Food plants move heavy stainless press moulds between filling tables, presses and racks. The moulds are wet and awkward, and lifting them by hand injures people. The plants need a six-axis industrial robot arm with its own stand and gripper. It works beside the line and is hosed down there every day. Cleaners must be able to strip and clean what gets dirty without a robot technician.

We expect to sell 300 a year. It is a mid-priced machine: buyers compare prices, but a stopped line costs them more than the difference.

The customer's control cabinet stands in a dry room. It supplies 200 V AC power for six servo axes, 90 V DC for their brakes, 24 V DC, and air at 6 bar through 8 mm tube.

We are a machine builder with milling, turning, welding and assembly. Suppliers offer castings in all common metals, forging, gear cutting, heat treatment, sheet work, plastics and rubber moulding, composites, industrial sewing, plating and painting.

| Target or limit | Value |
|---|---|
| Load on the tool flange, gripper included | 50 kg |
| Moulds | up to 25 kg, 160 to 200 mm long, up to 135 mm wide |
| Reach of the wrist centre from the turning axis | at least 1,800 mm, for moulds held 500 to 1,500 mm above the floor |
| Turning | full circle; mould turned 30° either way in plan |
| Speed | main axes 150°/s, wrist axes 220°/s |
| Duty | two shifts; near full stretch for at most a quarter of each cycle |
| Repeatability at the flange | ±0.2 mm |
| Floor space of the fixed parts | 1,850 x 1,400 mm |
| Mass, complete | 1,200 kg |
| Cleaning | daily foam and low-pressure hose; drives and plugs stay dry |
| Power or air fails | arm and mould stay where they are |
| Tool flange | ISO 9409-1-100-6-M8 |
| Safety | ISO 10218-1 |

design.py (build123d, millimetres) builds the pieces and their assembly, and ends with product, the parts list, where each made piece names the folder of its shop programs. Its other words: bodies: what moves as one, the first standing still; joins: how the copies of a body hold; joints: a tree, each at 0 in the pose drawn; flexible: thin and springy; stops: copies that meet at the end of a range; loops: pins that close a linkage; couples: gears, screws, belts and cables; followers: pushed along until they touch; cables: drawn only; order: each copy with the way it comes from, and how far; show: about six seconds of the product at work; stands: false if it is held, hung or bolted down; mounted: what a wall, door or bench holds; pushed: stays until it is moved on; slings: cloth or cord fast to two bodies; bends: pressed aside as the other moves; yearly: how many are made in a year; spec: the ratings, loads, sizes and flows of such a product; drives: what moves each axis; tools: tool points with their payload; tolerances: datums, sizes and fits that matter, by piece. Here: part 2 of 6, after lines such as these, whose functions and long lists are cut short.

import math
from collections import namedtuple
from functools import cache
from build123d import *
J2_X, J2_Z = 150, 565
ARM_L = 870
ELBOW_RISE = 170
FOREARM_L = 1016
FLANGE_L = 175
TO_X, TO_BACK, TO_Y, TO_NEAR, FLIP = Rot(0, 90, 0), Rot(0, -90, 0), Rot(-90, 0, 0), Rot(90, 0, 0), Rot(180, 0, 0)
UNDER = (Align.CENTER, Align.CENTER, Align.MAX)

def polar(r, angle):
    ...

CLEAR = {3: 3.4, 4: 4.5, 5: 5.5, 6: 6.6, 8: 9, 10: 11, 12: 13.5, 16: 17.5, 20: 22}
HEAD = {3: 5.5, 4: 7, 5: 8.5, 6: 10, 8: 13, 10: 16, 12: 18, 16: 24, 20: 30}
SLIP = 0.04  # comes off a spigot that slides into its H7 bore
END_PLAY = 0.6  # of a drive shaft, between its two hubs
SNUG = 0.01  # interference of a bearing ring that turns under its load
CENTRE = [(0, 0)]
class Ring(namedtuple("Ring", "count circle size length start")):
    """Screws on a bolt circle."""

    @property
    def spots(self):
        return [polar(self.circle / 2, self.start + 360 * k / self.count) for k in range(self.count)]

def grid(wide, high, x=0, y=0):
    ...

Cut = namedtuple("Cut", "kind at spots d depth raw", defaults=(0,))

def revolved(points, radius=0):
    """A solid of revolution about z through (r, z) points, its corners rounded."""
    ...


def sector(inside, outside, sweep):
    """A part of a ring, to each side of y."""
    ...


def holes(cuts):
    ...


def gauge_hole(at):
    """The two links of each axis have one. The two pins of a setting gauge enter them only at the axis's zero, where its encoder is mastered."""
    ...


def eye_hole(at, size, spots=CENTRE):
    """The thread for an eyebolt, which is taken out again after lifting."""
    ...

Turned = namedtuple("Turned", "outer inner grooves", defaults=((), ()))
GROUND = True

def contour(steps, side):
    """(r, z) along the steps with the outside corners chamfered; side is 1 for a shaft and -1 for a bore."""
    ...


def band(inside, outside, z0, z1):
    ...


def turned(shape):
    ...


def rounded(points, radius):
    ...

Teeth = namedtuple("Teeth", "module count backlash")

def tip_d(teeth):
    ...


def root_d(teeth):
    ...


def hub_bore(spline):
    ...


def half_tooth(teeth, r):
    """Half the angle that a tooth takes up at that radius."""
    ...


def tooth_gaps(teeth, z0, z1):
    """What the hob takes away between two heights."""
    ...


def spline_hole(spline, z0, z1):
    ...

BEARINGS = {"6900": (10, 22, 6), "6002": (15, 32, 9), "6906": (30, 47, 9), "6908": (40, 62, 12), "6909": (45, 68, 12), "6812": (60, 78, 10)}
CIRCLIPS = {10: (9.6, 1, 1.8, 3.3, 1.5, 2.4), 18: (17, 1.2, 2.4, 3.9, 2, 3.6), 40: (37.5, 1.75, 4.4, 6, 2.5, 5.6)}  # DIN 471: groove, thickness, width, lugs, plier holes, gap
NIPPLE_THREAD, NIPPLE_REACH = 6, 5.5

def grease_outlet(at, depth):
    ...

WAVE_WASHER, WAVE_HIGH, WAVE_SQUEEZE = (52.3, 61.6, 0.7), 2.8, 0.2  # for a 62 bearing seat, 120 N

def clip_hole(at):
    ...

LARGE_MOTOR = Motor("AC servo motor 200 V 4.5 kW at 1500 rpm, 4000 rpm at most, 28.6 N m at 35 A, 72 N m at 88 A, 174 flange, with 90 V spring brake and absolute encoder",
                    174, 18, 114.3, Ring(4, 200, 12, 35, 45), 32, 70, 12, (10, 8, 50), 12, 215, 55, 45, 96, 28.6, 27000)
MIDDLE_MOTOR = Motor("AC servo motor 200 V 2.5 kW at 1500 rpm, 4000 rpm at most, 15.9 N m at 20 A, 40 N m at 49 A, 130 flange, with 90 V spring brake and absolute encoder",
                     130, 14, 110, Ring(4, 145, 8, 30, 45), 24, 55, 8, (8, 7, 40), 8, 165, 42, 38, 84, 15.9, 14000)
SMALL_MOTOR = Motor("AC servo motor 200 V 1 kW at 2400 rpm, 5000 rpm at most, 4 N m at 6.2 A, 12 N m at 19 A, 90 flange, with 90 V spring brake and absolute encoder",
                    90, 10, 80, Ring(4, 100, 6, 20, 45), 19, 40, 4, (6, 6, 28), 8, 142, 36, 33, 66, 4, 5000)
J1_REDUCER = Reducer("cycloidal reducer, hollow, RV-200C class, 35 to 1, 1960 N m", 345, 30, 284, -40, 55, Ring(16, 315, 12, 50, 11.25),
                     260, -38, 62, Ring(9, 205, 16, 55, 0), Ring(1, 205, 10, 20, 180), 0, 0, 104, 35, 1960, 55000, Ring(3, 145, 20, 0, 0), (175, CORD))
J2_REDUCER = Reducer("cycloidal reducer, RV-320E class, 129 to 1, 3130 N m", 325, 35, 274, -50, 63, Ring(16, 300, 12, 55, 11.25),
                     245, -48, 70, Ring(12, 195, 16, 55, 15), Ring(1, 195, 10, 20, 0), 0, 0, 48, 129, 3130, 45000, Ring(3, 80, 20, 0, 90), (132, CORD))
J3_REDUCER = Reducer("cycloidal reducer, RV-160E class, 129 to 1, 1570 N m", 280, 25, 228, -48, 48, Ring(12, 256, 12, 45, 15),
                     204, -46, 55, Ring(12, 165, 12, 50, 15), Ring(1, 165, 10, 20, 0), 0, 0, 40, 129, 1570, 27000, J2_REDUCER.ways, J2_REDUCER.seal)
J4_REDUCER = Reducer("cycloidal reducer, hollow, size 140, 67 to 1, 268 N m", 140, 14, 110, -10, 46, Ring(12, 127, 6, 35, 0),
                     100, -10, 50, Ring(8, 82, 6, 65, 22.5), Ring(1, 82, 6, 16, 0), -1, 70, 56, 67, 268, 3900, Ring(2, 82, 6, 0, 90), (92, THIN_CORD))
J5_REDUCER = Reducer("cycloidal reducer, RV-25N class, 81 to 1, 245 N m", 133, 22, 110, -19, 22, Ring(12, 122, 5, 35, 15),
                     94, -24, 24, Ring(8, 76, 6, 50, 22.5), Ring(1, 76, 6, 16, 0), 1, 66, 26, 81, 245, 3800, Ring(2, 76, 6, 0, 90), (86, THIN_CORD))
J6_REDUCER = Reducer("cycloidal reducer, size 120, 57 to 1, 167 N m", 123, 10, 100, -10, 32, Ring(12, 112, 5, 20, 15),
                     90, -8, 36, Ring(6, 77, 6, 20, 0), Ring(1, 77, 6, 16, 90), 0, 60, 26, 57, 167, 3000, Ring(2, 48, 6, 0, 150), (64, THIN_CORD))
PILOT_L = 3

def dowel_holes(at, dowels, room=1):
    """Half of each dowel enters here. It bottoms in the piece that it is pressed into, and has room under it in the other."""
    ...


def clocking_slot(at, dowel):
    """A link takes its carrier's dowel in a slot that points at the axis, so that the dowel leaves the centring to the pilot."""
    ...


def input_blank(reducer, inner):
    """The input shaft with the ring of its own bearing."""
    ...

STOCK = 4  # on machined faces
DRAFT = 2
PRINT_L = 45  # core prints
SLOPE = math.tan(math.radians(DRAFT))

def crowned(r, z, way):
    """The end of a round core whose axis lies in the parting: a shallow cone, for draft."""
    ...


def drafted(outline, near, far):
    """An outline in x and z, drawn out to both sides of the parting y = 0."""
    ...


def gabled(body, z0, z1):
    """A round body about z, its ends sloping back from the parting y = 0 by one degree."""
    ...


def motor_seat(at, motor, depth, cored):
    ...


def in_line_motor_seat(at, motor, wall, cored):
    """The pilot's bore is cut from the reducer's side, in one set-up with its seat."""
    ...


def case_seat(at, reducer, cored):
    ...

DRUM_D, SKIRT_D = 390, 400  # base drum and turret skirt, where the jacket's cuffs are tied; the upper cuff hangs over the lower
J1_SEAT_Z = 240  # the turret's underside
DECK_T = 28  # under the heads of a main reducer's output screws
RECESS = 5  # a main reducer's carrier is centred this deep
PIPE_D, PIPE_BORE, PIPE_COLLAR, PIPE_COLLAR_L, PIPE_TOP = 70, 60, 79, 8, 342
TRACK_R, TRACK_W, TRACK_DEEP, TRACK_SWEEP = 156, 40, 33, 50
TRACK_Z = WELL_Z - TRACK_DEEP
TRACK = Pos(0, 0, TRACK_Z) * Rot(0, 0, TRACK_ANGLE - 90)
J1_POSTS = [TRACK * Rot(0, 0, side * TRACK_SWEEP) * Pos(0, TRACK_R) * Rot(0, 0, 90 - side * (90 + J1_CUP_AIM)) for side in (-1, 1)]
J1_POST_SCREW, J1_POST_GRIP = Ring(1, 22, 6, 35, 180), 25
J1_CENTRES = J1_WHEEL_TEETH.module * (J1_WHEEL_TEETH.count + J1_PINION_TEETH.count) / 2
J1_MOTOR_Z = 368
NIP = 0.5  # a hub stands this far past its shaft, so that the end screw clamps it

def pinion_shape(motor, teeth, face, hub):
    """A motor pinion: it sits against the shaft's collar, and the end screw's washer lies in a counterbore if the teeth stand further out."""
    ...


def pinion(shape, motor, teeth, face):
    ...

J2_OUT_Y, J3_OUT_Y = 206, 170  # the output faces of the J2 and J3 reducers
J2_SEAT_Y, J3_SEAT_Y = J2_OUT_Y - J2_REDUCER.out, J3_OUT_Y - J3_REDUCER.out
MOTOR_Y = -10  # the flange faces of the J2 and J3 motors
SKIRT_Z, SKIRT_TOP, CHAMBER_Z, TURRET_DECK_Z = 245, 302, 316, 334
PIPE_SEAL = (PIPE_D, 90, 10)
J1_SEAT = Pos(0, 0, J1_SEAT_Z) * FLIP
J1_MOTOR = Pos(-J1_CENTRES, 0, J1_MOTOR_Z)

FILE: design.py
J2_SEAT = Pos(J2_X, J2_SEAT_Y, J2_Z) * TO_Y
J2_MOTOR = Pos(J2_X, MOTOR_Y, J2_Z) * TO_NEAR
# The J2 drum stands on a cored box post, whose walls bridge the gear chamber from rim to rim; a buttress under the reducer takes J2's torque down to the J1 screws.
POST_SIDE = [(56, 282), (170, 272), (254, 490), (150, 540), (48, 510), (34, 490)]  # x, z
POST_FRONT = [(-145, 260), (-145, 305), (-8, 425), (-8, 550), (124, 550), (124, 338), (140, 305), (140, 260)]  # y, z
POST_HOLLOW, POST_FAR = [(78, 338), (160, 338), (188, 408), (72, 408)], 88
BUTTRESS, BUTTRESS_Y = [(-135, 282), (100, 282), (100, 560), (-8, 560), (-8, 415)], 96
POST_FILLET = 8
J2_INLET = J2_MOTOR * Pos(0, -101)  # for grease, under the motor
# The casting is screwed to the mill's table through these.
TURRET_CLAMP_HOLES = [Cut("drill", Pos(0, 0, SKIRT_Z) * FLIP, [polar(184, angle) for angle in (75, 135, -75, -135)], 9, 36)]
J1_INLET = Pos(10, -68, TURRET_DECK_Z - 1.1)
TURRET_CLIP = Pos(43.5, 3, 395) * TO_BACK
DRUM_CLIP_ANGLE, DRUM_CLIP_Y = -25, 17  # from upright: the middle of the harness's travel round J2
DRUM_CLIP = Pos(J2_X, DRUM_CLIP_Y, J2_Z) * Rot(0, DRUM_CLIP_ANGLE, 0) * Pos(0, 0, 122.3) * Rot(7.6, 0, 0)
# The turret hangs level on three M12 eyebolts: one on the J2 drum, two beside the J1 motor's place.
EYE_PAD = 32
DRUM_EYE, SEAT_EYES = Pos(J2_X, 20, J2_Z + 132), [(0, 101), (0, -101)]
TURRET_JIG_CUTS = [Cut("nut", J1_INLET, CENTRE, NIPPLE_THREAD, 17.5), clip_hole(TURRET_CLIP), clip_hole(DRUM_CLIP), eye_hole(DRUM_EYE, 12),
                   gauge_hole(Pos(0, -173, 291) * TO_NEAR), gauge_hole(Pos(J2_X + 164, 124, J2_Z) * TO_X)]

# J2 and J3 each have a steel block beside the reducer, with a mild-steel cup on each side, which a lug on the arm meets. A cup bears its axis's peak torque.
# Struck at speed it crumples and is replaced: J2's takes 2.7 kJ at 65 kN, J3's 1 kJ at 45 kN
J1_RANGE = (-180, 180)
J2_RANGE = (-90, 135)  # from upright, forward positive
J3_RANGE = (-80, 220)  # from square to the upper arm, upward positive; with J2 it gives the forearm its 440 degrees against the level, -160 to 280
OVERRUN = 1  # the stops lie this far past each end
J2_STOP_R, J3_STOP_R = 180, 158
STOP_L, STOP_W, STOP_H, STOP_FOOT_H = 92, 32, 64, 28  # a square post stands in the middle of the foot
J2_STOP_SEAT = J2_SEAT * Pos(0, J2_STOP_R)
STOP_SCREWS, STOP_DOWEL, STOP_GRIP = Ring(2, 60, 16, 45, 0), Ring(1, 0, 16, 40, 0), 14
STOP_PAD_T = 50
CUP_D, CUP_FLOOR = 32, 4
Cup = namedtuple("Cup", "wall length d", defaults=(CUP_D,))
J1_CUP, J2_CUP, J3_CUP = Cup(3, 72, 28), Cup(2.5, 64), Cup(2, 36)
CUP_SCREW, CUP_SCREW_L = 6, 12
CUP_CUTS = [Cut("drill", Pos(), CENTRE, CLEAR[CUP_SCREW], CUP_FLOOR)]
CUP_SEATS = [Pos(side * STOP_W / 2, 0, STOP_H - CUP_D / 2) * turn for side, turn in ((-1, TO_BACK), (1, TO_X))]
STOP_STEP = rounded(grid(48, 60), 12).wire()
STOP_BLOCK_CUTS = [*[Cut("pad", Pos(side * (STOP_W / 2 + 25), 0, STOP_FOOT_H), CENTRE, 0, STOP_H - STOP_FOOT_H, STOP_STEP) for side in (-1, 1)],
                   Cut("bore", Pos(0, 0, STOP_FOOT_H), STOP_SCREWS.spots, HEAD[16] + 1, STOP_FOOT_H - STOP_GRIP),
                   Cut("drill", Pos(0, 0, STOP_GRIP), STOP_SCREWS.spots, CLEAR[16], STOP_GRIP), dowel_holes(FLIP, STOP_DOWEL)]
STOP_BLOCK_JIG_CUTS = [Cut("tap", at, CENTRE, CUP_SCREW, 10) for at in CUP_SEATS]
STOP_OUTLINE = rounded(grid(STOP_L, STOP_W), 2)

# J1 runs a whole turn, so its stop trails. A striker under the reducer's flange, on four of the screws that hold that to the turret, takes a slider by its nose
# and pushes it along the base's greased track, onto the cup at either end. That cup takes 3.8 kJ at 85 kN
NOSE_SWEEP, NOSE_H, NOSE_GAP = 3.5, 8, 1  # each nose passes this far from the other piece
SLIDER_TRAVEL = 2 * NOSE_SWEEP + OVERRUN  # to each side
SLIDER_PLAY, SEAT_PLAY = 0.3, 0.1  # a side
STRIKER = TRACK * Pos(0, 0, J1_SEAT_Z - J1_REDUCER.flange - TRACK_Z) * FLIP  # half a turn from the track's middle
STRIKER_SCREWS, STRIKER_GRIP, STRIKER_SWEEP = J1_REDUCER.ring.spots[2:6], 5, 41
STRIKER_SCREW = (J1_REDUCER.ring.size, J1_REDUCER.ring.length + STRIKER_GRIP)
J1_CASE_SCREWS = [spot for spot in J1_REDUCER.ring.spots if spot not in STRIKER_SCREWS]
STRIKER_T = STRIKER_GRIP + J1_REDUCER.ring.size
STRIKER_H = STRIKER_T + NOSE_H
SLIDER_H = J1_SEAT_Z - J1_REDUCER.flange - STRIKER_T - NOSE_GAP - TRACK_Z
J1_POST_FLAT = 10  # from its centre
J1_CUP_SEAT = Pos(J1_POST_FLAT, 0, TRACK_DEEP - J1_CUP.d / 2) * TO_X


def beside_nose(top, length, width):
    """The two steps that leave a nose with radial flanks."""
    step = rounded(grid(length - 2, width), 12).wire()
    return [Cut("pad", Rot(0, 0, -side * NOSE_SWEEP) * Pos(side * length / 2, TRACK_R, top - NOSE_H), CENTRE, 0, NOSE_H + 1, step) for side in (-1, 1)]


STRIKER_CUTS = [*beside_nose(STRIKER_H, 110, 92), Cut("bore", Pos(0, 0, STRIKER_T), STRIKER_SCREWS, HEAD[J1_REDUCER.ring.size] + 2, STRIKER_T - STRIKER_GRIP),
                Cut("drill", Pos(0, 0, STRIKER_GRIP), STRIKER_SCREWS, CLEAR[J1_REDUCER.ring.size], STRIKER_GRIP)]
# A third step leaves a ledge under the reducer's case, which keeps the slider in its track.
SLIDER_CUTS = [*beside_nose(SLIDER_H, 40, 70), Cut("pad", Pos(0, J1_REDUCER.body / 2 - 15, SLIDER_H - NOSE_H), CENTRE, 0, NOSE_H + 1, rounded(grid(50, 30), 12).wire())]
J1_POST_CUTS = [Cut("bore", Pos(0, 0, TRACK_DEEP), J1_POST_SCREW.spots, HEAD[J1_POST_SCREW.size] + 1, TRACK_DEEP - J1_POST_GRIP),
                Cut("drill", Pos(0, 0, J1_POST_GRIP), J1_POST_SCREW.spots, CLEAR[J1_POST_SCREW.size], J1_POST_GRIP)]
J1_POST_JIG_CUTS = [Cut("tap", J1_CUP_SEAT, CENTRE, CUP_SCREW, 10)]


def stop_seat(at):
    return [Cut("tap", at, STOP_SCREWS.spots, STOP_SCREWS.size, STOP_SCREWS.length - STOP_GRIP + 2), dowel_holes(at, STOP_DOWEL, 0)]


TURRET_CUTS = [
    Cut("face", J1_SEAT, CENTRE, SKIRT_D + 10, 15, J1_REDUCER.body - 2 * STOCK),
    *case_seat(J1_SEAT, J1_REDUCER, J1_REDUCER.body - 2 * STOCK),
    Cut("seat", Pos(0, 0, CHAMBER_Z) * FLIP, CENTRE, PIPE_SEAL[1], PIPE_SEAL[2] + 0.5, PIPE_D + 6),
    Cut("face", J1_MOTOR, CENTRE, 240, 15, 106),
    *motor_seat(J1_MOTOR, LARGE_MOTOR, 6, 106),
    eye_hole(J1_MOTOR, 12, SEAT_EYES),
    Cut("face", J2_SEAT, CENTRE, 420, 15, J2_REDUCER.body - 2 * STOCK),
    *stop_seat(J2_STOP_SEAT),
    *case_seat(J2_SEAT, J2_REDUCER, J2_REDUCER.body - 2 * STOCK),
    Cut("face", J2_MOTOR, CENTRE, 250, 15, 106),
    *in_line_motor_seat(J2_MOTOR, LARGE_MOTOR, 25, 106),
    Cut("tap", J2_INLET, CENTRE, NIPPLE_THREAD, 9),
    Cut("drill", J2_INLET, CENTRE, 5, 48),
]


def turret_post():
    with BuildPart() as post:
        add(drafted(rounded(POST_SIDE, 8), 160, 160))
        extrude(Plane.XZ.offset(-BUTTRESS_Y) * rounded(BUTTRESS, 16), amount=BUTTRESS_Y - 160, taper=DRAFT)
        extrude(Plane.YZ * rounded(POST_FRONT, 20), amount=SKIRT_D, both=True, mode=Mode.INTERSECT)
        add(revolved([(0, 270), (158, 270), (350, 550), (0, 550)]), mode=Mode.INTERSECT)
    return post.part


def turret_body():
    r = SKIRT_D / 2
    with BuildPart() as body:
        add(gabled(revolved([(0, J1_SEAT_Z), (r, J1_SEAT_Z), (r, 270), (173, 282), (171, 320), (0, 320)], 3), SKIRT_Z, SKIRT_TOP))
        add(gabled(revolved([(0, 280), (148, 280), (134, TURRET_DECK_Z + 4), (0, TURRET_DECK_Z + 4)], 3), SKIRT_Z, TURRET_DECK_Z))  # gear chamber
        add(gabled(band(0, J1_REDUCER.outside + 2, 220, 260), J1_SEAT_Z - STOCK - 1.8, 280))  # seat of the J1 reducer
        with Locations((-J1_CENTRES, 0, 0)):
            add(gabled(revolved([(0, 258), (42, 266), (62, 300), (116, 334), (116, 390), (0, 390)], 3), 250, J1_MOTOR_Z + STOCK + 1))  # seat of the J1 motor
        with Locations(Pos(J2_X, 0, J2_Z) * TO_Y):
            add(revolved([(0, MOTOR_Y - STOCK), (119, MOTOR_Y - STOCK), (120, 0), (124, 30), (152, 70), (165, 100), (163, J2_SEAT_Y + STOCK), (0, J2_SEAT_Y + STOCK)]))  # J2 drum
        add(turret_post())
        extrude(J2_STOP_SEAT * Pos(0, -3, STOCK - STOP_PAD_T) * rounded(grid(STOP_L + 8, STOP_W + 12), 6), amount=STOP_PAD_T, taper=DRAFT)  # pad for the stop
        with Locations(DRUM_EYE):
            Cylinder(EYE_PAD / 2, 16, align=UNDER)
        roots = body.edges().filter_by_position(Axis.X, 0, POST_SIDE[0][0]).filter_by_position(Axis.Y, -80, BUTTRESS_Y + 1)
        fillet([edge for edge in roots if edge.length > 90 and edge.is_interior], POST_FILLET)  # the roots of the rear wall and the buttress
    return body.part


def turret_cores():
    r1, r2 = J1_REDUCER.body / 2 - STOCK, J2_REDUCER.body / 2 - STOCK
    with BuildPart() as chamber:
        add(revolved([*crowned(r1, J1_SEAT_Z - PRINT_L, -1), (r1, 286), (126, 308), (120, CHAMBER_Z), (PIPE_D / 2 + 3, CHAMBER_Z), *crowned(PIPE_D / 2 + 3, TURRET_DECK_Z + 30, 1)]))
        with Locations((-J1_CENTRES, 0, 0)):
            add(revolved([(0, 277), (38, 277), (40, 312), (53, 335), *crowned(53, J1_MOTOR_Z + PRINT_L, 1)]))
    with BuildPart() as drum:
        with Locations(Pos(J2_X, 0, J2_Z) * TO_Y):
            add(revolved([(0, MOTOR_Y - PRINT_L), (51, MOTOR_Y - PRINT_L), (53, MOTOR_Y - STOCK), (53, 12), (80, 26), (108, 34), (r2, 76), (r2, J2_SEAT_Y + STOCK), (r2 - 2, J2_SEAT_Y + PRINT_L), (0, J2_SEAT_Y + PRINT_L)]))
    return [chamber.part, drum.part, drafted(rounded(POST_HOLLOW, 20), 100 + PRINT_L, POST_FAR)]


def make_turret():
    with BuildPart() as turret:
        add(turret_body())
        add(turret_cores(), mode=Mode.SUBTRACT)
        add(holes(TURRET_CLAMP_HOLES + TURRET_CUTS + TURRET_JIG_CUTS), mode=Mode.SUBTRACT)
    return turret.part


@cache
def make_stop_block():
    with BuildPart() as stop:
        extrude(STOP_OUTLINE, amount=STOP_H)
        add(holes(STOP_BLOCK_CUTS + STOP_BLOCK_JIG_CUTS), mode=Mode.SUBTRACT)
    return stop.part


def cup_blank(cup):
    return Turned([-cup.length, (cup.d, 0)])


def stop_cup(cup):
    with BuildPart() as piece:
        add(turned(cup_blank(cup)))
        add([band(0, cup.d - 2 * cup.wall, -cup.length, -CUP_FLOOR), *holes(CUP_CUTS)], mode=Mode.SUBTRACT)
    return piece.part


@cache
def make_j1_stop_cup():
    return stop_cup(J1_CUP)


@cache
def make_j2_stop_cup():
    return stop_cup(J2_CUP)


@cache
def make_j3_stop_cup():
    return stop_cup(J3_CUP)


def striker_outline():
    """The reducer's case locates it by its inner edge."""
    with BuildSketch() as outline:
        add(sector(J1_REDUCER.body / 2 + SEAT_PLAY, J1_REDUCER.outside / 2, STRIKER_SWEEP))
        fillet(outline.vertices(), 2)
    return outline.sketch


def make_j1_striker():
    with BuildPart() as striker:
        extrude(striker_outline(), amount=STRIKER_H)
        add(holes(STRIKER_CUTS), mode=Mode.SUBTRACT)
    return striker.part


def slider_outline():
    """Each end lies flat on its cup's rim at the end of the travel."""
    with BuildSketch() as outline:
        add(sector(TRACK_R - TRACK_W / 2 + SLIDER_PLAY, TRACK_R + TRACK_W / 2 - SLIDER_PLAY, TRACK_SWEEP / 2))
        for side, post in zip((-1, 1), J1_POSTS):
            with Locations(Rot(0, 0, -side * SLIDER_TRAVEL) * TRACK.inverse() * post):
                Rectangle(J1_POST_FLAT + J1_CUP.length, 2 * TRACK_W, align=(Align.MIN, Align.CENTER), mode=Mode.SUBTRACT)
        fillet(outline.vertices(), 2)
    return outline.sketch


def make_j1_stop_slider():
    with BuildPart() as slider:
        extrude(slider_outline(), amount=SLIDER_H)
        add(holes(SLIDER_CUTS), mode=Mode.SUBTRACT)
    return slider.part


def j1_post_outline():
    """Its back bears on the track's round end, so that its screw only clocks it and holds it down."""
    with BuildSketch() as outline:
        Circle(TRACK_W / 2 - SEAT_PLAY)
        with Locations((J1_POST_FLAT, 0)):
            Rectangle(TRACK_W, TRACK_W, align=(Align.MIN, Align.CENTER), mode=Mode.SUBTRACT)
        fillet(outline.vertices(), 2)
    return outline.sketch


@cache
def make_j1_stop_post():
    with BuildPart() as post:
        extrude(j1_post_outline(), amount=TRACK_DEEP)
        add(holes(J1_POST_CUTS + J1_POST_JIG_CUTS), mode=Mode.SUBTRACT)
    return post.part


# ---------------------------------------------------------------- upper arm
ARM_PARTING, ARM_BACK_Y, ARM_WALL = 235, 285, 15
ARM_ROWS = [(60, 122, 31), (160, 108, 32), (300, 86, 38), (450, 74, 44), (600, 74, 43), (720, 86, 43), (820, 102, 43)]  # x, half height, half width
Hub = namedtuple("Hub", "x y r dish reducer")
ARM_HUBS = [Hub(0, J2_OUT_Y, 146, 123, J2_REDUCER), Hub(ARM_L, J3_OUT_Y, 128, 105, J3_REDUCER)]
ARM_HOLLOW = [(205, 101, 34), *ARM_ROWS[2:-2], (700, 83, 43)]  # the arm is solid under its lugs, clips and eyebolts
ARM_WINDOWS, WINDOW_L, WINDOW_W = (280, 610), 110, 46  # the harness runs inside the arm between them
HUB_COVER_T = 2
GREASE_WELL = 120  # cast in the middle of each reducer's seat
WELL_DEEP, WELL_DRAIN_R = 5, 48
# A lug for J2's stop, and the ear of the hub that carries it: from the cup's rim, and outward from the cup's axis. One lug meets both of J3's cups.
LUG_OUTLINE, EAR_OUTLINE = [(0, -30), (52, -58), (52, -10), (0, 18)], [(-50, -55), (34, -140), (90, -120), (55, -8), (-3, 21)]
ELBOW_LUG_FACE = (-20, 28)
LUG_RISE, EAR_DEEP = STOP_H - CUP_D, 30  # the lugs pass this far above the block's seat
ARM_EYES = [Pos(175, ARM_PARTING, -112) * FLIP, Pos(725, ARM_PARTING, -93) * FLIP]  # the arm hangs on two M12 eyebolts with its seats plumb


def cover_ring(hub):
    return Ring(6, hub.r + hub.dish, 6, 12, 30)


def hub_outlet(hub):
    """Spent grease leaves the well through the deck, between two of the reducer's screws."""
    return Pos(hub.x, hub.y + (WELL_DEEP + DECK_T + 2) / 2, hub.r - 0.5)


def hub_cuts(hub):
    ring, inner, outer = hub.reducer.out_ring, Pos(hub.x, hub.y - RECESS, 0) * TO_NEAR, Pos(hub.x, ARM_BACK_Y, 0) * TO_Y
    return [Cut("face", inner, CENTRE, 2 * hub.r + 10, STOCK, GREASE_WELL),
            Cut("seat", inner, CENTRE, hub.reducer.carrier, RECESS, GREASE_WELL),
            Cut("face", outer, CENTRE, 2 * hub.r + 10, STOCK, 2 * hub.dish),
            Cut("bore", Pos(hub.x, hub.y + DECK_T + 2, 0) * TO_Y, ring.spots, HEAD[ring.size] + 4, 2),
            Cut("drill", Pos(hub.x, hub.y + DECK_T, 0) * TO_Y, ring.spots, CLEAR[ring.size], DECK_T),
            clocking_slot(inner * Pos(0, 0, -RECESS), hub.reducer.dowels),
            Cut("tap", outer, cover_ring(hub).spots, 6, 12),
            *grease_outlet(hub_outlet(hub), hub.r - WELL_DRAIN_R + 2),
            Cut("blind", Pos(hub.x, hub.y + WELL_DEEP, WELL_DRAIN_R) * TO_NEAR, CENTRE, 9, 11)]


# The casting is screwed to the machine's table through these holes, which are then tapped and shut with plugs in thread sealant.
HUB_PLUG = 10
HUB_PLUG_CUTS = [Cut("nut", Pos(hub.x, hub.y + DECK_T + 2, 0) * TO_Y, grid(60, 60), HUB_PLUG, DECK_T) for hub in ARM_HUBS]
ARM_CLIPS = [Pos(190, ARM_PARTING, 104.4) * Rot(0, 0, 50), Pos(710, ARM_PARTING, 85.7) * Rot(0, 0, -60)]
UPPER_ARM_CUTS = [*hub_cuts(ARM_HUBS[0]), *hub_cuts(ARM_HUBS[1]), *HUB_PLUG_CUTS, *map(clip_hole, ARM_CLIPS), *[eye_hole(at, 12) for at in ARM_EYES],
                  Cut("drill", Pos(ARM_HOLLOW[0][0] + 5, ARM_PARTING, -103) * FLIP, CENTRE, 8, 24),  # drains the hollow
                  gauge_hole(Pos(0, 215, -145) * FLIP), gauge_hole(Pos(ARM_L + 126, 180, 0) * TO_X)]


def beam(rows, wall):
    """The arm's box section, lofted; its flanks lean in from the parting."""
    sections = []
    for x, high, wide in rows:
        h, w = high - wall, wide - wall
        with BuildSketch(Plane.YZ.offset(x)) as section:
            with Locations((ARM_PARTING, 0)):
                Polygon((w, 4 - h), (w, h - 4), (0, h), (-w, h - 4), (-w, 4 - h), (0, -h), align=None)
            fillet([v for v in section.vertices() if abs(v.X - ARM_PARTING) > 1], 26 - wall)
        sections.append(section.sketch.face().outer_wire())
    return Solid.make_loft(sections)


def lug_reach(cup, seat_y):
    """From the middle of a stop block to the face of the lug, where that meets the parting."""
    return STOP_W / 2 + cup.length - (ARM_PARTING - seat_y - STOP_H) * SLOPE


def elbow_lug():
    turn = 180 - (J3_RANGE[1] - J3_RANGE[0]) / 2 - OVERRUN  # from the arm's middle to the block's, at either stop
    face = [Vector(J3_STOP_R + v, -lug_reach(J3_CUP, J3_SEAT_Y)).rotate(Axis.Z, turn) for v in ELBOW_LUG_FACE]
    outline = [(ARM_L - corner.X, side * corner.Y) for side in (1, -1) for corner in face[::side]]
    return drafted(rounded(outline, 5), ARM_PARTING - J3_SEAT_Y - LUG_RISE, 1)


def upper_arm_body():
    with BuildPart() as body:
        add(beam(ARM_ROWS, 0))
        for side, end in zip((-1, 1), J2_RANGE):
            lug, ear = ([(side * (lug_reach(J2_CUP, J2_SEAT_Y) + u), -J2_STOP_R - v) for u, v in outline[::-side]] for outline in (LUG_OUTLINE, EAR_OUTLINE))
            with Locations(Pos(0, ARM_PARTING, 0) * Rot(0, 90 - end - side * OVERRUN, 0)):
                add([drafted(rounded(lug, 3), ARM_PARTING - J2_SEAT_Y - LUG_RISE, 1), drafted(rounded(ear, 6), EAR_DEEP, EAR_DEEP)])
        with Locations((0, ARM_PARTING, 0)):
            add(elbow_lug())
        with Locations(*ARM_EYES):
            add(drafted(rounded(grid(EYE_PAD, 20, 0, -10), 3), EYE_PAD / 2, EYE_PAD / 2))
        for hub in ARM_HUBS:
            near, back, floor = hub.y - RECESS - STOCK, ARM_BACK_Y + STOCK, hub.y + DECK_T + 2
            with Locations(Pos(hub.x, 0, 0) * TO_Y):
                add(revolved([(0, hub.y + WELL_DEEP), (GREASE_WELL / 2 - 2, hub.y + WELL_DEEP), (GREASE_WELL / 2, near), (hub.r - 3, near), (hub.r, ARM_PARTING), (hub.r - 2, back), (0, back)]))
                add(revolved([(0, floor), (hub.dish, floor), (hub.dish + 3.5, back + 10), (0, back + 10)], 4), mode=Mode.SUBTRACT)
    return body.part


def upper_arm_core():
    with BuildPart() as core:
        add(beam(ARM_HOLLOW, ARM_WALL))
        for x in ARM_WINDOWS:
            corners = [(WINDOW_L / 2, 0), (WINDOW_L / 2 - 10, WINDOW_W / 2), (10 - WINDOW_L / 2, WINDOW_W / 2)]
            extrude(Pos(x, ARM_PARTING, 30) * rounded(corners + [(-u, -v) for u, v in corners], 12), amount=65 + PRINT_L)
    return core.part


def make_upper_arm():
    with BuildPart() as arm:
        add(upper_arm_body())
        add(upper_arm_core(), mode=Mode.SUBTRACT)
        add(holes(UPPER_ARM_CUTS), mode=Mode.SUBTRACT)
    return arm.part


def hub_cover(hub):
    with BuildPart() as cover:
        with BuildSketch():
            Circle(hub.r - 3)
            with Locations(cover_ring(hub).spots):
                Circle(CLEAR[6] / 2, mode=Mode.SUBTRACT)
        extrude(amount=HUB_COVER_T)
    return cover.part


def make_shoulder_cover():
    return hub_cover(ARM_HUBS[0])


def make_elbow_cover():
    return hub_cover(ARM_HUBS[1])


# ---------------------------------------------------------------- elbow housing, J3 and the wrist motors' gears
WHEEL_TEETH, PINION_TEETH = Teeth(1.5, 48, 0.08), Teeth(1.5, 40, 0.08)
WRIST_CENTRES = WHEEL_TEETH.module * (WHEEL_TEETH.count + PINION_TEETH.count) / 2
MOTOR_ANGLES = {4: 0, 5: 135, 6: -135}  # round the forearm's axis, from +y toward +z
GEARBOX_X, GEARBOX_FLOOR_X, GEARBOX_FRONT_X = -100, -44, -26
MOTOR_PLATE_T, GEARBOX_CORNER = 20, 12
GEARBOX_OUTLINE = [(112, -52), (112, 52), (2.3, 102), (-98, 98), (-110, 45), (-110, -45), (-98, -98), (2.3, -102)]
GEARBOX_SCREWS = [(y, side * z) for y, z in ((75, 56), (12, 84), (-100, 25)) for side in (1, -1)]
GEARBOX_DOWELS, DOWEL_D, DOWEL_L = [(58, 62), (58, -62)], 6, 20
GEARBOX_PORTS = [(9, 52), (9, -52)]  # grease inlet and outlet
FOREARM_X, FOREARM_FLANGE_R, FOREARM_SPIGOT = 222, 100, 110
FOREARM_RING, FOREARM_FLANGE_T = Ring(12, 176, 8, 35, 15), 16
PAD_Z, PAD_X, PAD_SCREWS = 250, 80, grid(60, 36)  # the equipment pad on top
ALONG = Location(Plane.YZ)  # a piece's z along the forearm, its x along y
GEARBOX = Pos(GEARBOX_X, 0, ELBOW_RISE) * ALONG * FLIP
ELBOW_FRONT = Pos(FOREARM_X, 0, ELBOW_RISE) * ALONG
J3_SEAT = Pos(0, J3_SEAT_Y, 0) * TO_Y
J3_MOTOR = Pos(0, MOTOR_Y, 0) * TO_NEAR
EQUIPMENT_PAD = Pos(PAD_X, 0, PAD_Z)

# The three drive shafts lie one inside the other, each splined at both ends. Sizes along the forearm, from above J3.
SPLINE_PLAY = 0.04  # on the shaft, and again in the hub

SPLINES = {4: Teeth(1, 42, SPLINE_PLAY), 5: Teeth(1, 27, SPLINE_PLAY), 6: Teeth(0.7, 18, SPLINE_PLAY)}
SPLINE_L, RUN_OUT, WHEEL_FACE = 13, 10, 12
WHEEL_X = {4: -60, 5: -76, 6: -97}  # where the teeth begin
HUB_END = {4: 13, 5: -32, 6: -76}  # each hub ends against a bearing
# The J4 and J5 wheels overhang, so their hubs are pressed on the bearings' ground seats, which centre and hold them; the splines carry only torque.
HUB_SEAT, HUB_PRESS = {4: 12, 5: 10, 6: 0}, 0.03
J3_PAD = rounded(grid(MIDDLE_MOTOR.square + 4, MIDDLE_MOTOR.square + 4), 14)
GEARBOX_FACE = rounded(GEARBOX_OUTLINE, GEARBOX_CORNER)
J3_PORTS = [(79, -12), (-79, -12)]  # they take the fixture's bolts; then the first is the grease inlet, and the second is plugged
J3_STOP_SEAT = J3_SEAT * Rot(0, 0, 180 + sum(J3_RANGE) / 2) * Pos(0, J3_STOP_R)
J3_STOP_PAD = [(-68, -40), (68, -40), (50, 22), (-50, 22)]
ELBOW_CLIP = Pos(-143, 92, 0) * TO_BACK * Rot(0, 0, -25)
TIE_R, TIE_ANGLES = 80, (60, 180)  # two bolts through gearbox and flange hold the casting on its fixture while the gearbox is bored
TIE_HOLES = Cut("drill", GEARBOX * Pos(0, 0, STOCK), [polar(TIE_R, -angle) for angle in TIE_ANGLES], CLEAR[6], 82)
ELBOW_HOUSING_JIG_CUTS = [Cut("tap", TO_NEAR, J3_PORTS, NIPPLE_THREAD, 9), Cut("drill", TO_NEAR, J3_PORTS, 5, 40), clip_hole(ELBOW_CLIP), gauge_hole(Pos(0, 105, 142)),
                          TIE_HOLES._replace(kind="blind", d=15, depth=STOCK + 7), TIE_HOLES]
ELBOW_HOUSING_CUTS = [
    Cut("face", J3_SEAT, CENTRE, 385, STOCK),
    *stop_seat(J3_STOP_SEAT),
    *case_seat(J3_SEAT, J3_REDUCER, J3_REDUCER.body - 2 * STOCK),
    Cut("pad", J3_MOTOR, CENTRE, 0, STOCK, J3_PAD.wire()),
    *in_line_motor_seat(J3_MOTOR, MIDDLE_MOTOR, 29, 102),
    Cut("pad", GEARBOX, CENTRE, 0, STOCK, GEARBOX_FACE.wire()),
    Cut("seat", Pos(GEARBOX_FLOOR_X, 0, ELBOW_RISE) * ALONG * FLIP, CENTRE, BEARINGS["6909"][1], HUB_END[4] + BEARINGS["6909"][2] - GEARBOX_FLOOR_X, 62),
    Cut("tap", GEARBOX, GEARBOX_SCREWS, 6, 17),
    Cut("dowel", GEARBOX, GEARBOX_DOWELS, DOWEL_D, DOWEL_L / 2),
    Cut("face", ELBOW_FRONT, CENTRE, 210, 15, 100),
    Cut("seat", ELBOW_FRONT, CENTRE, FOREARM_SPIGOT, RECESS + 1, 100),
    Cut("tap", ELBOW_FRONT, FOREARM_RING.spots, FOREARM_RING.size, 22),
    Cut("drill", ELBOW_FRONT, [polar(TIE_R, angle) for angle in TIE_ANGLES], CLEAR[6], 44),
    Cut("pad", EQUIPMENT_PAD, CENTRE, 0, STOCK, rounded(grid(108, 76), 12).wire()),
    Cut("tap", EQUIPMENT_PAD, PAD_SCREWS, 8, 17),
    eye_hole(EQUIPMENT_PAD, 10),
]


def elbow_housing_body():
    r, front = FOREARM_FLANGE_R, FOREARM_X + STOCK
    with BuildPart() as body:
        extrude(Pos(GEARBOX_X - STOCK, 0, ELBOW_RISE) * ALONG * GEARBOX_FACE, amount=GEARBOX_FRONT_X - GEARBOX_X + STOCK + 1)
        add(drafted(rounded(grid(200, 300, GEARBOX_FRONT_X - 100, ELBOW_RISE), 10), 120, 120), mode=Mode.INTERSECT)
        with Locations(TO_Y):
            add(revolved([(0, 0), (90, 0), (92, 26), (130, 56), (143, 80), (141, J3_SEAT_Y + STOCK), (0, J3_SEAT_Y + STOCK)]))  # J3 drum
        extrude(Plane.XZ * J3_PAD, amount=STOCK - MOTOR_Y, taper=DRAFT)
        extrude(J3_STOP_SEAT * Pos(0, 0, STOCK - STOP_PAD_T) * rounded(J3_STOP_PAD, 8), amount=STOP_PAD_T, taper=DRAFT)
        with Locations(Pos(0, 0, ELBOW_RISE) * ALONG):
            add(revolved([(0, GEARBOX_FLOOR_X), (52, GEARBOX_FLOOR_X), (52, 24), (65, 42), (63, front - 52), (r, front - 36), *crowned(r, front, 1)], 3))  # shaft tunnel
        add(drafted(rounded([(-60, 50), (80, 10), (204, 85), (204, 130), (-60, 130)], 8), -MOTOR_Y - 2, 14))  # web between drum and tunnel
        add(drafted(rounded(grid(100, 50, PAD_X, PAD_Z + STOCK - 25), 4), 34, 34))
    return body.part


def elbow_housing_cores():
    r = J3_REDUCER.body / 2 - STOCK
    with BuildPart() as tunnel:
        with Locations(Pos(0, 0, ELBOW_RISE) * ALONG):
            add(revolved([(0, GEARBOX_X), (31, GEARBOX_X), (31, 32), (50, 44), *crowned(50, FOREARM_X + PRINT_L, 1)]))
        with BuildSketch(Plane(Pos(GEARBOX_FLOOR_X, 0, ELBOW_RISE) * ALONG)):  # gear chamber
            Circle(58)
            with Locations([polar(WRIST_CENTRES, angle) for angle in MOTOR_ANGLES.values()]):
                Circle(tip_d(PINION_TEETH) / 2 + 5)
        extrude(amount=GEARBOX_X - GEARBOX_FLOOR_X - 2 * STOCK)
    with BuildPart() as drum:
        with Locations(TO_Y):
            add(revolved([(0, MOTOR_Y - PRINT_L), (49, MOTOR_Y - PRINT_L), (51, MOTOR_Y - STOCK), (51, 16), (72, 28), (r, 62), (r, J3_SEAT_Y + STOCK), (r - 2, J3_SEAT_Y + PRINT_L), (0, J3_SEAT_Y + PRINT_L)]))
    return [tunnel.part, drum.part]


def make_elbow_housing():
    with BuildPart() as housing:
        add(elbow_housing_body())
        add(elbow_housing_cores(), mode=Mode.SUBTRACT)
        add(holes(ELBOW_HOUSING_CUTS + ELBOW_HOUSING_JIG_CUTS), mode=Mode.SUBTRACT)
    return housing.part


PLATE_BACK = Pos(0, 0, MOTOR_PLATE_T)
MOTOR_SPOTS = [polar(WRIST_CENTRES, angle) for angle in MOTOR_ANGLES.values()]
MOTOR_PLATE_CUTS = [
    Cut("seat", FLIP, CENTRE, BEARINGS["6900"][1], BEARINGS["6900"][2] + END_PLAY / 2),
    Cut("bore", Pos(0, 0, BEARINGS["6900"][2]) * FLIP, CENTRE, 18, 1.5),
    Cut("dowel", FLIP, GEARBOX_DOWELS, DOWEL_D, DOWEL_L / 2 + 1),
    Cut("seat", PLATE_BACK, MOTOR_SPOTS, SMALL_MOTOR.pilot, MOTOR_PLATE_T),
    Cut("tap", PLATE_BACK, [(x + u, y + v) for x, y in MOTOR_SPOTS for u, v in SMALL_MOTOR.ring.spots], SMALL_MOTOR.ring.size, 12),
    Cut("nut", FLIP, GEARBOX_PORTS, NIPPLE_THREAD, MOTOR_PLATE_T),
    Cut("drill", FLIP, GEARBOX_SCREWS, CLEAR[6], MOTOR_PLATE_T),
]


def make_motor_plate():
    with BuildPart() as plate:
        extrude(GEARBOX_FACE, amount=MOTOR_PLATE_T)
        add(holes(MOTOR_PLATE_CUTS), mode=Mode.SUBTRACT)
    return plate.part


@cache
def make_dowel(d, length):
    return turned(Turned([0, (d, length)]))


PINION_FACES = {axis: (x - GEARBOX_X + MOTOR_PLATE_T - 1, x - GEARBOX_X + MOTOR_PLATE_T + WHEEL_FACE + 1) for axis, x in WHEEL_X.items()}
PINIONS = {axis: pinion_shape(SMALL_MOTOR, PINION_TEETH, face, 38) for axis, face in PINION_FACES.items()}
WHEELS = {
    4: Turned([WHEEL_X[4], (tip_d(WHEEL_TEETH), WHEEL_X[4] + WHEEL_FACE), (55, HUB_END[4])],
              [WHEEL_X[4], (BEARINGS["6906"][1] - SNUG, HUB_END[5] + BEARINGS["6906"][2], GROUND), (hub_bore(SPLINES[4]), HUB_END[4] - HUB_SEAT[4]),
               (BEARINGS["6909"][0] - HUB_PRESS, HUB_END[4], GROUND)]),
    5: Turned([WHEEL_X[5], (tip_d(WHEEL_TEETH), WHEEL_X[5] + WHEEL_FACE), (38, HUB_END[5])],
              [WHEEL_X[5], (BEARINGS["6002"][1] - SNUG, HUB_END[6] + BEARINGS["6002"][2], GROUND), (hub_bore(SPLINES[5]), HUB_END[5] - HUB_SEAT[5]),
               (BEARINGS["6906"][0] - HUB_PRESS, HUB_END[5], GROUND)]),
    6: Turned([GEARBOX_X, (18, WHEEL_X[6]), (tip_d(WHEEL_TEETH), WHEEL_X[6] + WHEEL_FACE), (23, HUB_END[6])], [GEARBOX_X, (hub_bore(SPLINES[6]), HUB_END[6])]),
}


def wrist_wheel(axis):
    with BuildPart() as wheel:
        add(turned(WHEELS[axis]))
        add(tooth_gaps(WHEEL_TEETH, WHEEL_X[axis], WHEEL_X[axis] + WHEEL_FACE), mode=Mode.SUBTRACT)
        add(spline_hole(SPLINES[axis], GEARBOX_X, HUB_END[axis]), mode=Mode.SUBTRACT)
    return wheel.part


def make_j4_wheel():
    return wrist_wheel(4)


def make_j5_wheel():
    return wrist_wheel(5)


def make_j6_wheel():
    return wrist_wheel(6)


def make_j4_pinion():
    return pinion(PINIONS[4], SMALL_MOTOR, PINION_TEETH, PINION_FACES[4])


def make_j5_pinion():
    return pinion(PINIONS[5], SMALL_MOTOR, PINION_TEETH, PINION_FACES[5])


def make_j6_pinion():
    return pinion(PINIONS[6], SMALL_MOTOR, PINION_TEETH, PINION_FACES[6])


# ---------------------------------------------------------------- forearm and drive shafts
NECK_L = 130  # from the wrist's centre back to the J4 reducer's output
J4_SEAT_X = FOREARM_L - NECK_L - J4_REDUCER.out
TIP_FLANGE_T = 20
CUFF_D, CUFF_X, CUFF_W = 156, 315, 23  # the collar on which the elbow bag and the forearm sleeve are tied
FOREARM_ROOT = Pos(0, 0, FOREARM_X) * FLIP
FOREARM_TIP = Pos(0, 0, J4_SEAT_X)
FOREARM_BORE, FOREARM_PLAY = 84, 0.2
ROOT_NECK_D, TIP_NECK_D = 152, 110  # behind the flanges
# A wall with a lip seal on the J4 shaft shuts the J4 reducer's grease room off from the hollow.
SHAFT_SEAL, SHAFT_SEAL_X, SEAL_WALL_CORE = (45, 62, 8), J4_SEAT_X - 54.5, 54
J4_INLET = Pos(0, TIP_NECK_D / 2, J4_SEAT_X - 33) * TO_Y
FOREARM_JIG_CUTS = [Cut("nut", J4_INLET, CENTRE, NIPPLE_THREAD, 14), gauge_hole(Pos(0, -TIP_NECK_D / 2, SHAFT_SEAL_X) * TO_NEAR)]
FOREARM_CUTS = [
    Cut("face", FOREARM_ROOT * Pos(0, 0, RECESS), CENTRE, 220, 10, FOREARM_BORE),
    Cut("spigot", FOREARM_ROOT, CENTRE, FOREARM_SPIGOT - FOREARM_PLAY, RECESS, 2 * FOREARM_FLANGE_R),
    Cut("relief", FOREARM_ROOT * Pos(0, 0, -FOREARM_FLANGE_T), CENTRE, ROOT_NECK_D, 6, 2 * FOREARM_FLANGE_R),
    Cut("drill", FOREARM_ROOT, FOREARM_RING.spots, CLEAR[FOREARM_RING.size], FOREARM_FLANGE_T),
    Cut("face", FOREARM_TIP, CENTRE, 160, 10, FOREARM_BORE),
    Cut("seat", FOREARM_TIP, CENTRE, J4_REDUCER.body, 1 - J4_REDUCER.back, FOREARM_BORE),
    Cut("seat", Pos(0, 0, SHAFT_SEAL_X + SHAFT_SEAL[2] + 0.5), CENTRE, SHAFT_SEAL[1], SHAFT_SEAL[2] + 0.5, SEAL_WALL_CORE),
    Cut("nut", FOREARM_TIP, J4_REDUCER.ring.spots, J4_REDUCER.ring.size, TIP_FLANGE_T + 5),
]


def forearm_body():
    r, tip = FOREARM_FLANGE_R, J4_REDUCER.outside / 2
    root_back, tip_back = FOREARM_X + FOREARM_FLANGE_T + 2, J4_SEAT_X - TIP_FLANGE_T
    tube = revolved([(0, FOREARM_X - 20), (r, FOREARM_X - 20), (r, root_back), (ROOT_NECK_D / 2 - 2, root_back + 2), (69, root_back + 18), (68, CUFF_X - 22),
                     (CUFF_D / 2, CUFF_X - 2), (CUFF_D / 2, CUFF_X + CUFF_W + 2), (66, CUFF_X + CUFF_W + 30), (TIP_NECK_D / 2, tip_back - 60), (TIP_NECK_D / 2, tip_back - 6),
                     (tip, tip_back), (tip, J4_SEAT_X + 20), (0, J4_SEAT_X + 20)], 2)
    return gabled(tube, FOREARM_X - RECESS - STOCK, J4_SEAT_X + STOCK)


def forearm_core():
    r, wall = FOREARM_BORE / 2, SHAFT_SEAL_X + SHAFT_SEAL[2] + 0.5
    return revolved([*crowned(r + 4, FOREARM_X - 2 * PRINT_L, -1), (r + 4, FOREARM_X + 10), (56, FOREARM_X + 40), (55, CUFF_X + 50), (r + 1, wall - 32),
                     (SEAL_WALL_CORE / 2, wall - 15), (SEAL_WALL_CORE / 2, wall), (r - 4, wall), (r, wall + 4), *crowned(r, J4_SEAT_X + 2 * PRINT_L, 1)])


def make_forearm():
    with BuildPart() as forearm:
        add(forearm_body())
        add(forearm_core(), mode=Mode.SUBTRACT)
        add(holes(FOREARM_CUTS + FOREARM_JIG_CUTS), mode=Mode.SUBTRACT)
    return forearm.part


# ---------------------------------------------------------------- wrist
# Mitre gears: z runs from the cones' apex toward the gear's tail.
BEND_TEETH, BEND_FACE = Teeth(2.5, 22, 0.07), 9
TWIST_TEETH, TWIST_FACE = Teeth(2.5, 14, 0.07), 7
BEVEL_DEDENDUM = 1.3
JOURNAL_D, JOURNAL_OD, JOURNAL_W = BEARINGS["6002"]
MITRE_SHOULDER, MITRE_SEAT_END = 30, 66  # a mitre shaft's two bearings lie between these
MITRE_SHIM = (JOURNAL_D, 21, 0.5)  # DIN 988, on each gear's shoulder; its thickness is chosen at assembly to set the backlash
TAIL_L = RUN_OUT + SPLINE_L
NECK_SHOULDER, NECK_END = 40, NECK_L + PILOT_L  # the bend pinion's two bearings lie between these
# A wave washer on a backing ring takes up their end play. It presses them back against the J4 carrier, as the teeth do.
NECK_RING = (50, 62, 1)
NECK_FLOOR = NECK_SHOULDER - (WAVE_HIGH - WAVE_SQUEEZE) - NECK_RING[2]
SLEEVE_END = NECK_END + 6
COUPLING_END = MITRE_SEAT_END + 2 * TAIL_L + 1
SPUR_TEETH = Teeth(1.5, 27, 0.08)
SPUR_CENTRES = SPUR_TEETH.module * SPUR_TEETH.count
TRANSFER_X = 2 * SPUR_CENTRES  # the second cross shaft, ahead of the bend axis
BODY_R, NECK_R, BODY_NEAR, BODY_FAR = 50, 36, 42, 48
J5_SEAT_Y = BODY_FAR - J5_REDUCER.rear
CHEEK_IN, CHEEK_OUT, RING_IN = 44, 65, 53
FLANGE_T = 14
J6_SEAT_X = FLANGE_L - FLANGE_T - J6_REDUCER.out


# Unsupported, the J6 shaft would whirl below its 3400 rpm. A bush of oil-filled bronze steadies its ground middle, at 2.7 m/s and under 10 N.
# The bush slides freely down the J5 shaft's raw bore, until three set screws find its groove; they centre and hold it. Its funnel leads the J6 shaft in.
STEADY_X, STEADY_BORE, STEADY_W, STEADY_FUNNEL = 438, 15, 26, 6
J5_SHAFT_BORE, STEADY_OD, STEADY_GROOVE = 21, 20.6, 18.6
STEADY_SCREW, STEADY_SCREW_L = 4, 6
STEADY_BUSH = Turned([-STEADY_W / 2, (STEADY_OD, STEADY_W / 2)], [STEADY_FUNNEL - STEADY_W / 2, (STEADY_BORE + 0.06, STEADY_W / 2)], [(STEADY_GROOVE, -2.2, 2.2)])
FUNNEL_RIM = (STEADY_OD / 2 - 0.8, -STEADY_W / 2)
STEADY_SCREWS = [Pos(0, 0, STEADY_X) * Rot(0, 0, 120 * k) * TO_X for k in range(3)]
J5_SHAFT_D = 32
J5_SHAFT_CUTS = [Cut("nut", at * Pos(0, 0, J5_SHAFT_D / 2), CENTRE, STEADY_SCREW, 6) for at in STEADY_SCREWS]


def make_steady_bush():
    with BuildPart() as bush:
        add(revolved(contour(STEADY_BUSH.outer, 1) + contour(STEADY_BUSH.inner, -1)[::-1] + [FUNNEL_RIM]))
        for d, z0, z1 in STEADY_BUSH.grooves:
            add(band(d, J5_SHAFT_D, z0, z1), mode=Mode.SUBTRACT)
    return bush.part


def drive_shaft_shape(axis, steps, bore, front):
    """steps: from the rear spline's neck to the front one's, where the last ends; front: where the front hub begins."""
    spline, rear, shoulder = SPLINES[axis], HUB_END[axis] - HUB_SEAT[axis], front - END_PLAY
    start, end, neck = rear - TAIL_L, shoulder + TAIL_L, root_d(spline) - 0.2
    outer = [(tip_d(spline), rear), *[(d, z or shoulder, *ground) for d, z, *ground in steps], (tip_d(spline), end)]
    outer = [start, *outer] if bore else [GEARBOX_X - BEARINGS["6900"][2], (BEARINGS["6900"][0], start), *outer]
    return Turned(outer, [start, (bore, end)] if bore else (), [(neck, rear - RUN_OUT, rear), (neck, shoulder, shoulder + RUN_OUT)])


DRIVE_SHAFTS = {
    4: drive_shaft_shape(4, [(BEARINGS["6909"][0], HUB_END[4] + BEARINGS["6909"][2], GROUND), (48, SHAFT_SEAL_X - 6), (SHAFT_SEAL[0], None, GROUND)], 35, J4_SEAT_X + J4_REDUCER.rear),
    5: drive_shaft_shape(5, [(BEARINGS["6906"][0], HUB_END[5] + BEARINGS["6906"][2], GROUND), (J5_SHAFT_D, None)], J5_SHAFT_BORE, FOREARM_L - SLEEVE_END),
    6: drive_shaft_shape(6, [(STEADY_BORE, None, GROUND)], 0, FOREARM_L - COUPLING_END),
}


def shaft_splines(axis):
    (_, rear, _), (_, _, front) = DRIVE_SHAFTS[axis].grooves
    return [(rear - SPLINE_L, rear), (front, front + SPLINE_L)]


def drive_shaft(axis, cuts=()):
    with BuildPart() as shaft:
        add(turned(DRIVE_SHAFTS[axis]))
        add([tooth_gaps(SPLINES[axis], *span) for span in shaft_splines(axis)] + holes(cuts), mode=Mode.SUBTRACT)
    return shaft.part


def make_j4_shaft():
    return drive_shaft(4)


def make_j5_shaft():
    return drive_shaft(5, J5_SHAFT_CUTS)


def make_j6_shaft():
    return drive_shaft(6)


def make_j4_input():
    rear = J4_REDUCER.rear
    with BuildPart() as shaft:
        add(input_blank(J4_REDUCER, [rear, (hub_bore(SPLINES[4]), rear + TAIL_L + 2), (36, J4_REDUCER.out - 12)]))
        add(spline_hole(SPLINES[4], rear, rear + TAIL_L + 2), mode=Mode.SUBTRACT)
    return shaft.part


def make_splined_input(reducer, rear):
    """A wrist reducer's input, which takes the tail of a mitre gear and its end screw."""
    seat = rear + JOURNAL_W
    with BuildPart() as shaft:
        add(input_blank(reducer, [rear, (JOURNAL_D + SLIP, seat), (hub_bore(SPLINES[6]), seat + TAIL_L + NIP), (18, reducer.out - 4)]))
        add(spline_hole(SPLINES[6], seat, seat + TAIL_L + NIP), mode=Mode.SUBTRACT)
    return shaft.part


def cone_distance(teeth):
    return teeth.module * teeth.count / math.sqrt(2)


def on_cone(distance, height):
    """(r, z) of a point that far along the pitch cone and that high above it."""
    return (distance + height) / math.sqrt(2), (distance - height) / math.sqrt(2)


def mitre_head(teeth, face):
    """(r, z) round the blank's head: the dish in its front, the tip cone, the back cone."""
    far, m = cone_distance(teeth), teeth.module
    small, rim = 1 - face / far, -(BEVEL_DEDENDUM + 0.4) * m
    return [on_cone(far - face, rim * small), on_cone(far - face, m * small), on_cone(far, m), on_cone(far, rim)]


def mitre_gap(teeth):
    """Half of a tooth gap on the back cone, as (across, height above the pitch cone): the root's middle, then three points up the flank."""
    far, m = cone_distance(teeth), teeth.module
    like = teeth._replace(count=teeth.count * math.sqrt(2))
    flank = [polar(far + k * m, 180 / like.count - half_tooth(like, far + k * m)) for k in (-0.72, 0.1, 1.15)]
    return [(0, -BEVEL_DEDENDUM * m)] + [(across, along - far) for along, across in flank]


def mitre_gaps(teeth, face):
    far, half = cone_distance(teeth), mitre_gap(teeth)
    wires = []
    for size in (1 - (face + 0.5) / far, 1 + 0.5 / far):
        right, left = ([Vector(on_cone(far, h)[0], side * a, on_cone(far, h)[1]) * size for a, h in half] for side in (1, -1))
        wires.append(Wire([Edge.make_three_point_arc(left[1], right[0], right[1]), Edge.make_three_point_arc(*right[1:]),
                           Edge.make_line(right[3], left[3]), Edge.make_three_point_arc(*left[:0:-1])]))
    gap = Solid.make_loft(wires, ruled=True)
    return [Rot(0, 0, 360 * k / teeth.count) * gap for k in range(teeth.count)]


def mitre_tail(shoulder, seat_end):
    """A shoulder, a ground seat, the hob's run-out and a spline."""
    spline = SPLINES[6]
    return Turned([0, (20, shoulder - MITRE_SHIM[2]), (JOURNAL_D + SNUG, seat_end, GROUND), (tip_d(spline), seat_end + TAIL_L)], (), [(root_d(spline) - 0.2, seat_end, seat_end + RUN_OUT)])


def tail_cuts(tail):
    return [Cut("tap", Pos(0, 0, tail.outer[-1][1]), CENTRE, 5, 12)]


J5_INPUT_Z, J6_INPUT_Z = J5_REDUCER.rear + PILOT_L, J6_REDUCER.rear  # the ends of the reducers' inputs
BEND_SHOULDER, TWIST_SHOULDER = J5_SEAT_Y + J5_INPUT_Z, J6_SEAT_X + J6_INPUT_Z - TRANSFER_X
MITRE_SHAFT = mitre_tail(MITRE_SHOULDER, MITRE_SEAT_END)
BEND_GEAR = mitre_tail(BEND_SHOULDER, BEND_SHOULDER + JOURNAL_W)
TWIST_GEAR = mitre_tail(TWIST_SHOULDER, TWIST_SHOULDER + JOURNAL_W)
MITRE_SHAFT_CUTS, BEND_GEAR_CUTS, TWIST_GEAR_CUTS = tail_cuts(MITRE_SHAFT), tail_cuts(BEND_GEAR), tail_cuts(TWIST_GEAR)
BEND_PINION = Turned([0, (46, NECK_SHOULDER), (BEARINGS["6908"][0], SLEEVE_END, GROUND)],
                     [mitre_head(BEND_TEETH, BEND_FACE)[0][1], (JOURNAL_OD - SNUG, MITRE_SEAT_END, GROUND), (30, SLEEVE_END - TAIL_L - 2), (hub_bore(SPLINES[5]), SLEEVE_END)],
                     [(CIRCLIPS[40][0], NECK_END, NECK_END + CIRCLIPS[40][1] + 0.1)])


def mitre_outline(teeth, face, tail):
    head, shank = mitre_head(teeth, face), contour(tail.outer, 1)[2:]
    return [*head, (shank[0][0], head[-1][1]), *shank]


def mitre_gear(teeth, face, tail):
    outer, end = mitre_outline(teeth, face, tail), tail.outer[-1][1]
    with BuildPart() as gear:
        add(revolved(outer + (contour(tail.inner, -1)[::-1] if tail.inner else [(0, end), (0, outer[0][1])])))
        for d, z0, z1 in tail.grooves:
            add(band(d, d + 10, z0, z1), mode=Mode.SUBTRACT)
        add(mitre_gaps(teeth, face), mode=Mode.SUBTRACT)
        if tail.inner:
            add(spline_hole(SPLINES[5], end - TAIL_L - 2, end), mode=Mode.SUBTRACT)
        else:
            add([tooth_gaps(SPLINES[6], end - SPLINE_L, end), *holes(tail_cuts(tail))], mode=Mode.SUBTRACT)
    return gear.part


@cache
def make_mitre_shaft():
    return mitre_gear(TWIST_TEETH, TWIST_FACE, MITRE_SHAFT)


def make_twist_gear():
    return mitre_gear(TWIST_TEETH, TWIST_FACE, TWIST_GEAR)


def make_bend_gear():
    return mitre_gear(BEND_TEETH, BEND_FACE, BEND_GEAR)


def make_bend_pinion():
    return mitre_gear(BEND_TEETH, BEND_FACE, BEND_PINION)


def sleeve_shape(bore, outside, z0, z1):
    return Turned([z0, (outside, z1)], [z0, (bore, z1)])


NECK_SPACER = sleeve_shape(40.2, 46, NECK_SHOULDER + BEARINGS["6908"][2], NECK_END - BEARINGS["6908"][2])
MITRE_SPACER = sleeve_shape(15.2, 20, MITRE_SHOULDER + JOURNAL_W, MITRE_SEAT_END - JOURNAL_W)
COUPLING = sleeve_shape(hub_bore(SPLINES[6]), 21, MITRE_SEAT_END, COUPLING_END)
SPUR_FACE = (MITRE_SEAT_END + RUN_OUT + NIP, MITRE_SEAT_END + TAIL_L + NIP)
TRANSFER_GEAR = Turned([MITRE_SEAT_END, (21, SPUR_FACE[0]), (tip_d(SPUR_TEETH), SPUR_FACE[1])], [MITRE_SEAT_END, (hub_bore(SPLINES[6]), SPUR_FACE[1])])
PIN_D, IDLER_BORE, IDLER_BEARING_W = BEARINGS["6900"]
IDLER = Turned([SPUR_FACE[0], (tip_d(SPUR_TEETH), SPUR_FACE[1])],
               [SPUR_FACE[0], (IDLER_BORE - SNUG, SPUR_FACE[0] + IDLER_BEARING_W, GROUND), (19, SPUR_FACE[1] - IDLER_BEARING_W), (IDLER_BORE - SNUG, SPUR_FACE[1], GROUND)])
COVER_DEEP, COVER_H, COVER_EDGE = 32, 41, 1
COVER_FLOOR = CHEEK_OUT + COVER_DEEP
IDLER_PIN = Turned([SPUR_FACE[0] - 3, (PIN_D, SPUR_FACE[1]), (14, COVER_FLOOR), (PIN_D - SLIP / 2, CHEEK_OUT + COVER_H - NIP)], (),
                   [(CIRCLIPS[10][0], SPUR_FACE[0] - CIRCLIPS[10][1] - 0.1, SPUR_FACE[0])])
IDLER_PIN_CUTS = tail_cuts(IDLER_PIN)


def make_neck_spacer():
    return turned(NECK_SPACER)


def make_mitre_spacer():
    return turned(MITRE_SPACER)


def make_coupling():
    with BuildPart() as sleeve:
        add(turned(COUPLING))
        add(spline_hole(SPLINES[6], MITRE_SEAT_END, COUPLING_END), mode=Mode.SUBTRACT)
    return sleeve.part


@cache
def make_transfer_gear():
    with BuildPart() as gear:
        add(turned(TRANSFER_GEAR))
        add([tooth_gaps(SPUR_TEETH, *SPUR_FACE), spline_hole(SPLINES[6], MITRE_SEAT_END, SPUR_FACE[1])], mode=Mode.SUBTRACT)
    return gear.part


def make_idler():
    with BuildPart() as gear:
        add(turned(IDLER))
        add(tooth_gaps(SPUR_TEETH, *SPUR_FACE), mode=Mode.SUBTRACT)
    return gear.part


def make_idler_pin():
    with BuildPart() as pin:
        add(turned(IDLER_PIN))
        add(holes(IDLER_PIN_CUTS), mode=Mode.SUBTRACT)
    return pin.part


# One cartridge carries each cross shaft; the one in the wrist body is the bend axis's trunnion as well.
CARTRIDGE_SPIGOT, CARTRIDGE_END = 40, CHEEK_OUT + 3
TRUNNION_D, TRUNNION_OD, TRUNNION_W = BEARINGS["6812"]
TRUNNION_SEAL = (TRUNNION_D, 75, 8)
CARTRIDGE_RING = Ring(6, 50, 4, 35, 30)
FRONT_CARTRIDGE_RING = CARTRIDGE_RING._replace(length=12)
CARTRIDGE = Turned([MITRE_SHOULDER, (CARTRIDGE_SPIGOT - SLIP, BODY_NEAR), (TRUNNION_D, CHEEK_OUT), (65, CARTRIDGE_END)],
                   [MITRE_SHOULDER, (JOURNAL_OD, MITRE_SHOULDER + JOURNAL_W), (28, MITRE_SEAT_END - JOURNAL_W), (JOURNAL_OD, CARTRIDGE_END)])
FRONT_CARTRIDGE = CARTRIDGE._replace(outer=[MITRE_SHOULDER, (CARTRIDGE_SPIGOT - SLIP, CHEEK_OUT), (60, CARTRIDGE_END)])  # it seats on its flange alone
CARTRIDGE_CUTS, FRONT_CARTRIDGE_CUTS = ([Cut("drill", Pos(0, 0, CARTRIDGE_END), CARTRIDGE_RING.spots, CLEAR[4], CARTRIDGE_END - seat)] for seat in (BODY_NEAR, CHEEK_OUT))


def cartridge(shape, cuts):
    with BuildPart() as sleeve:
        add(turned(shape))
        add(holes(cuts), mode=Mode.SUBTRACT)
    return sleeve.part
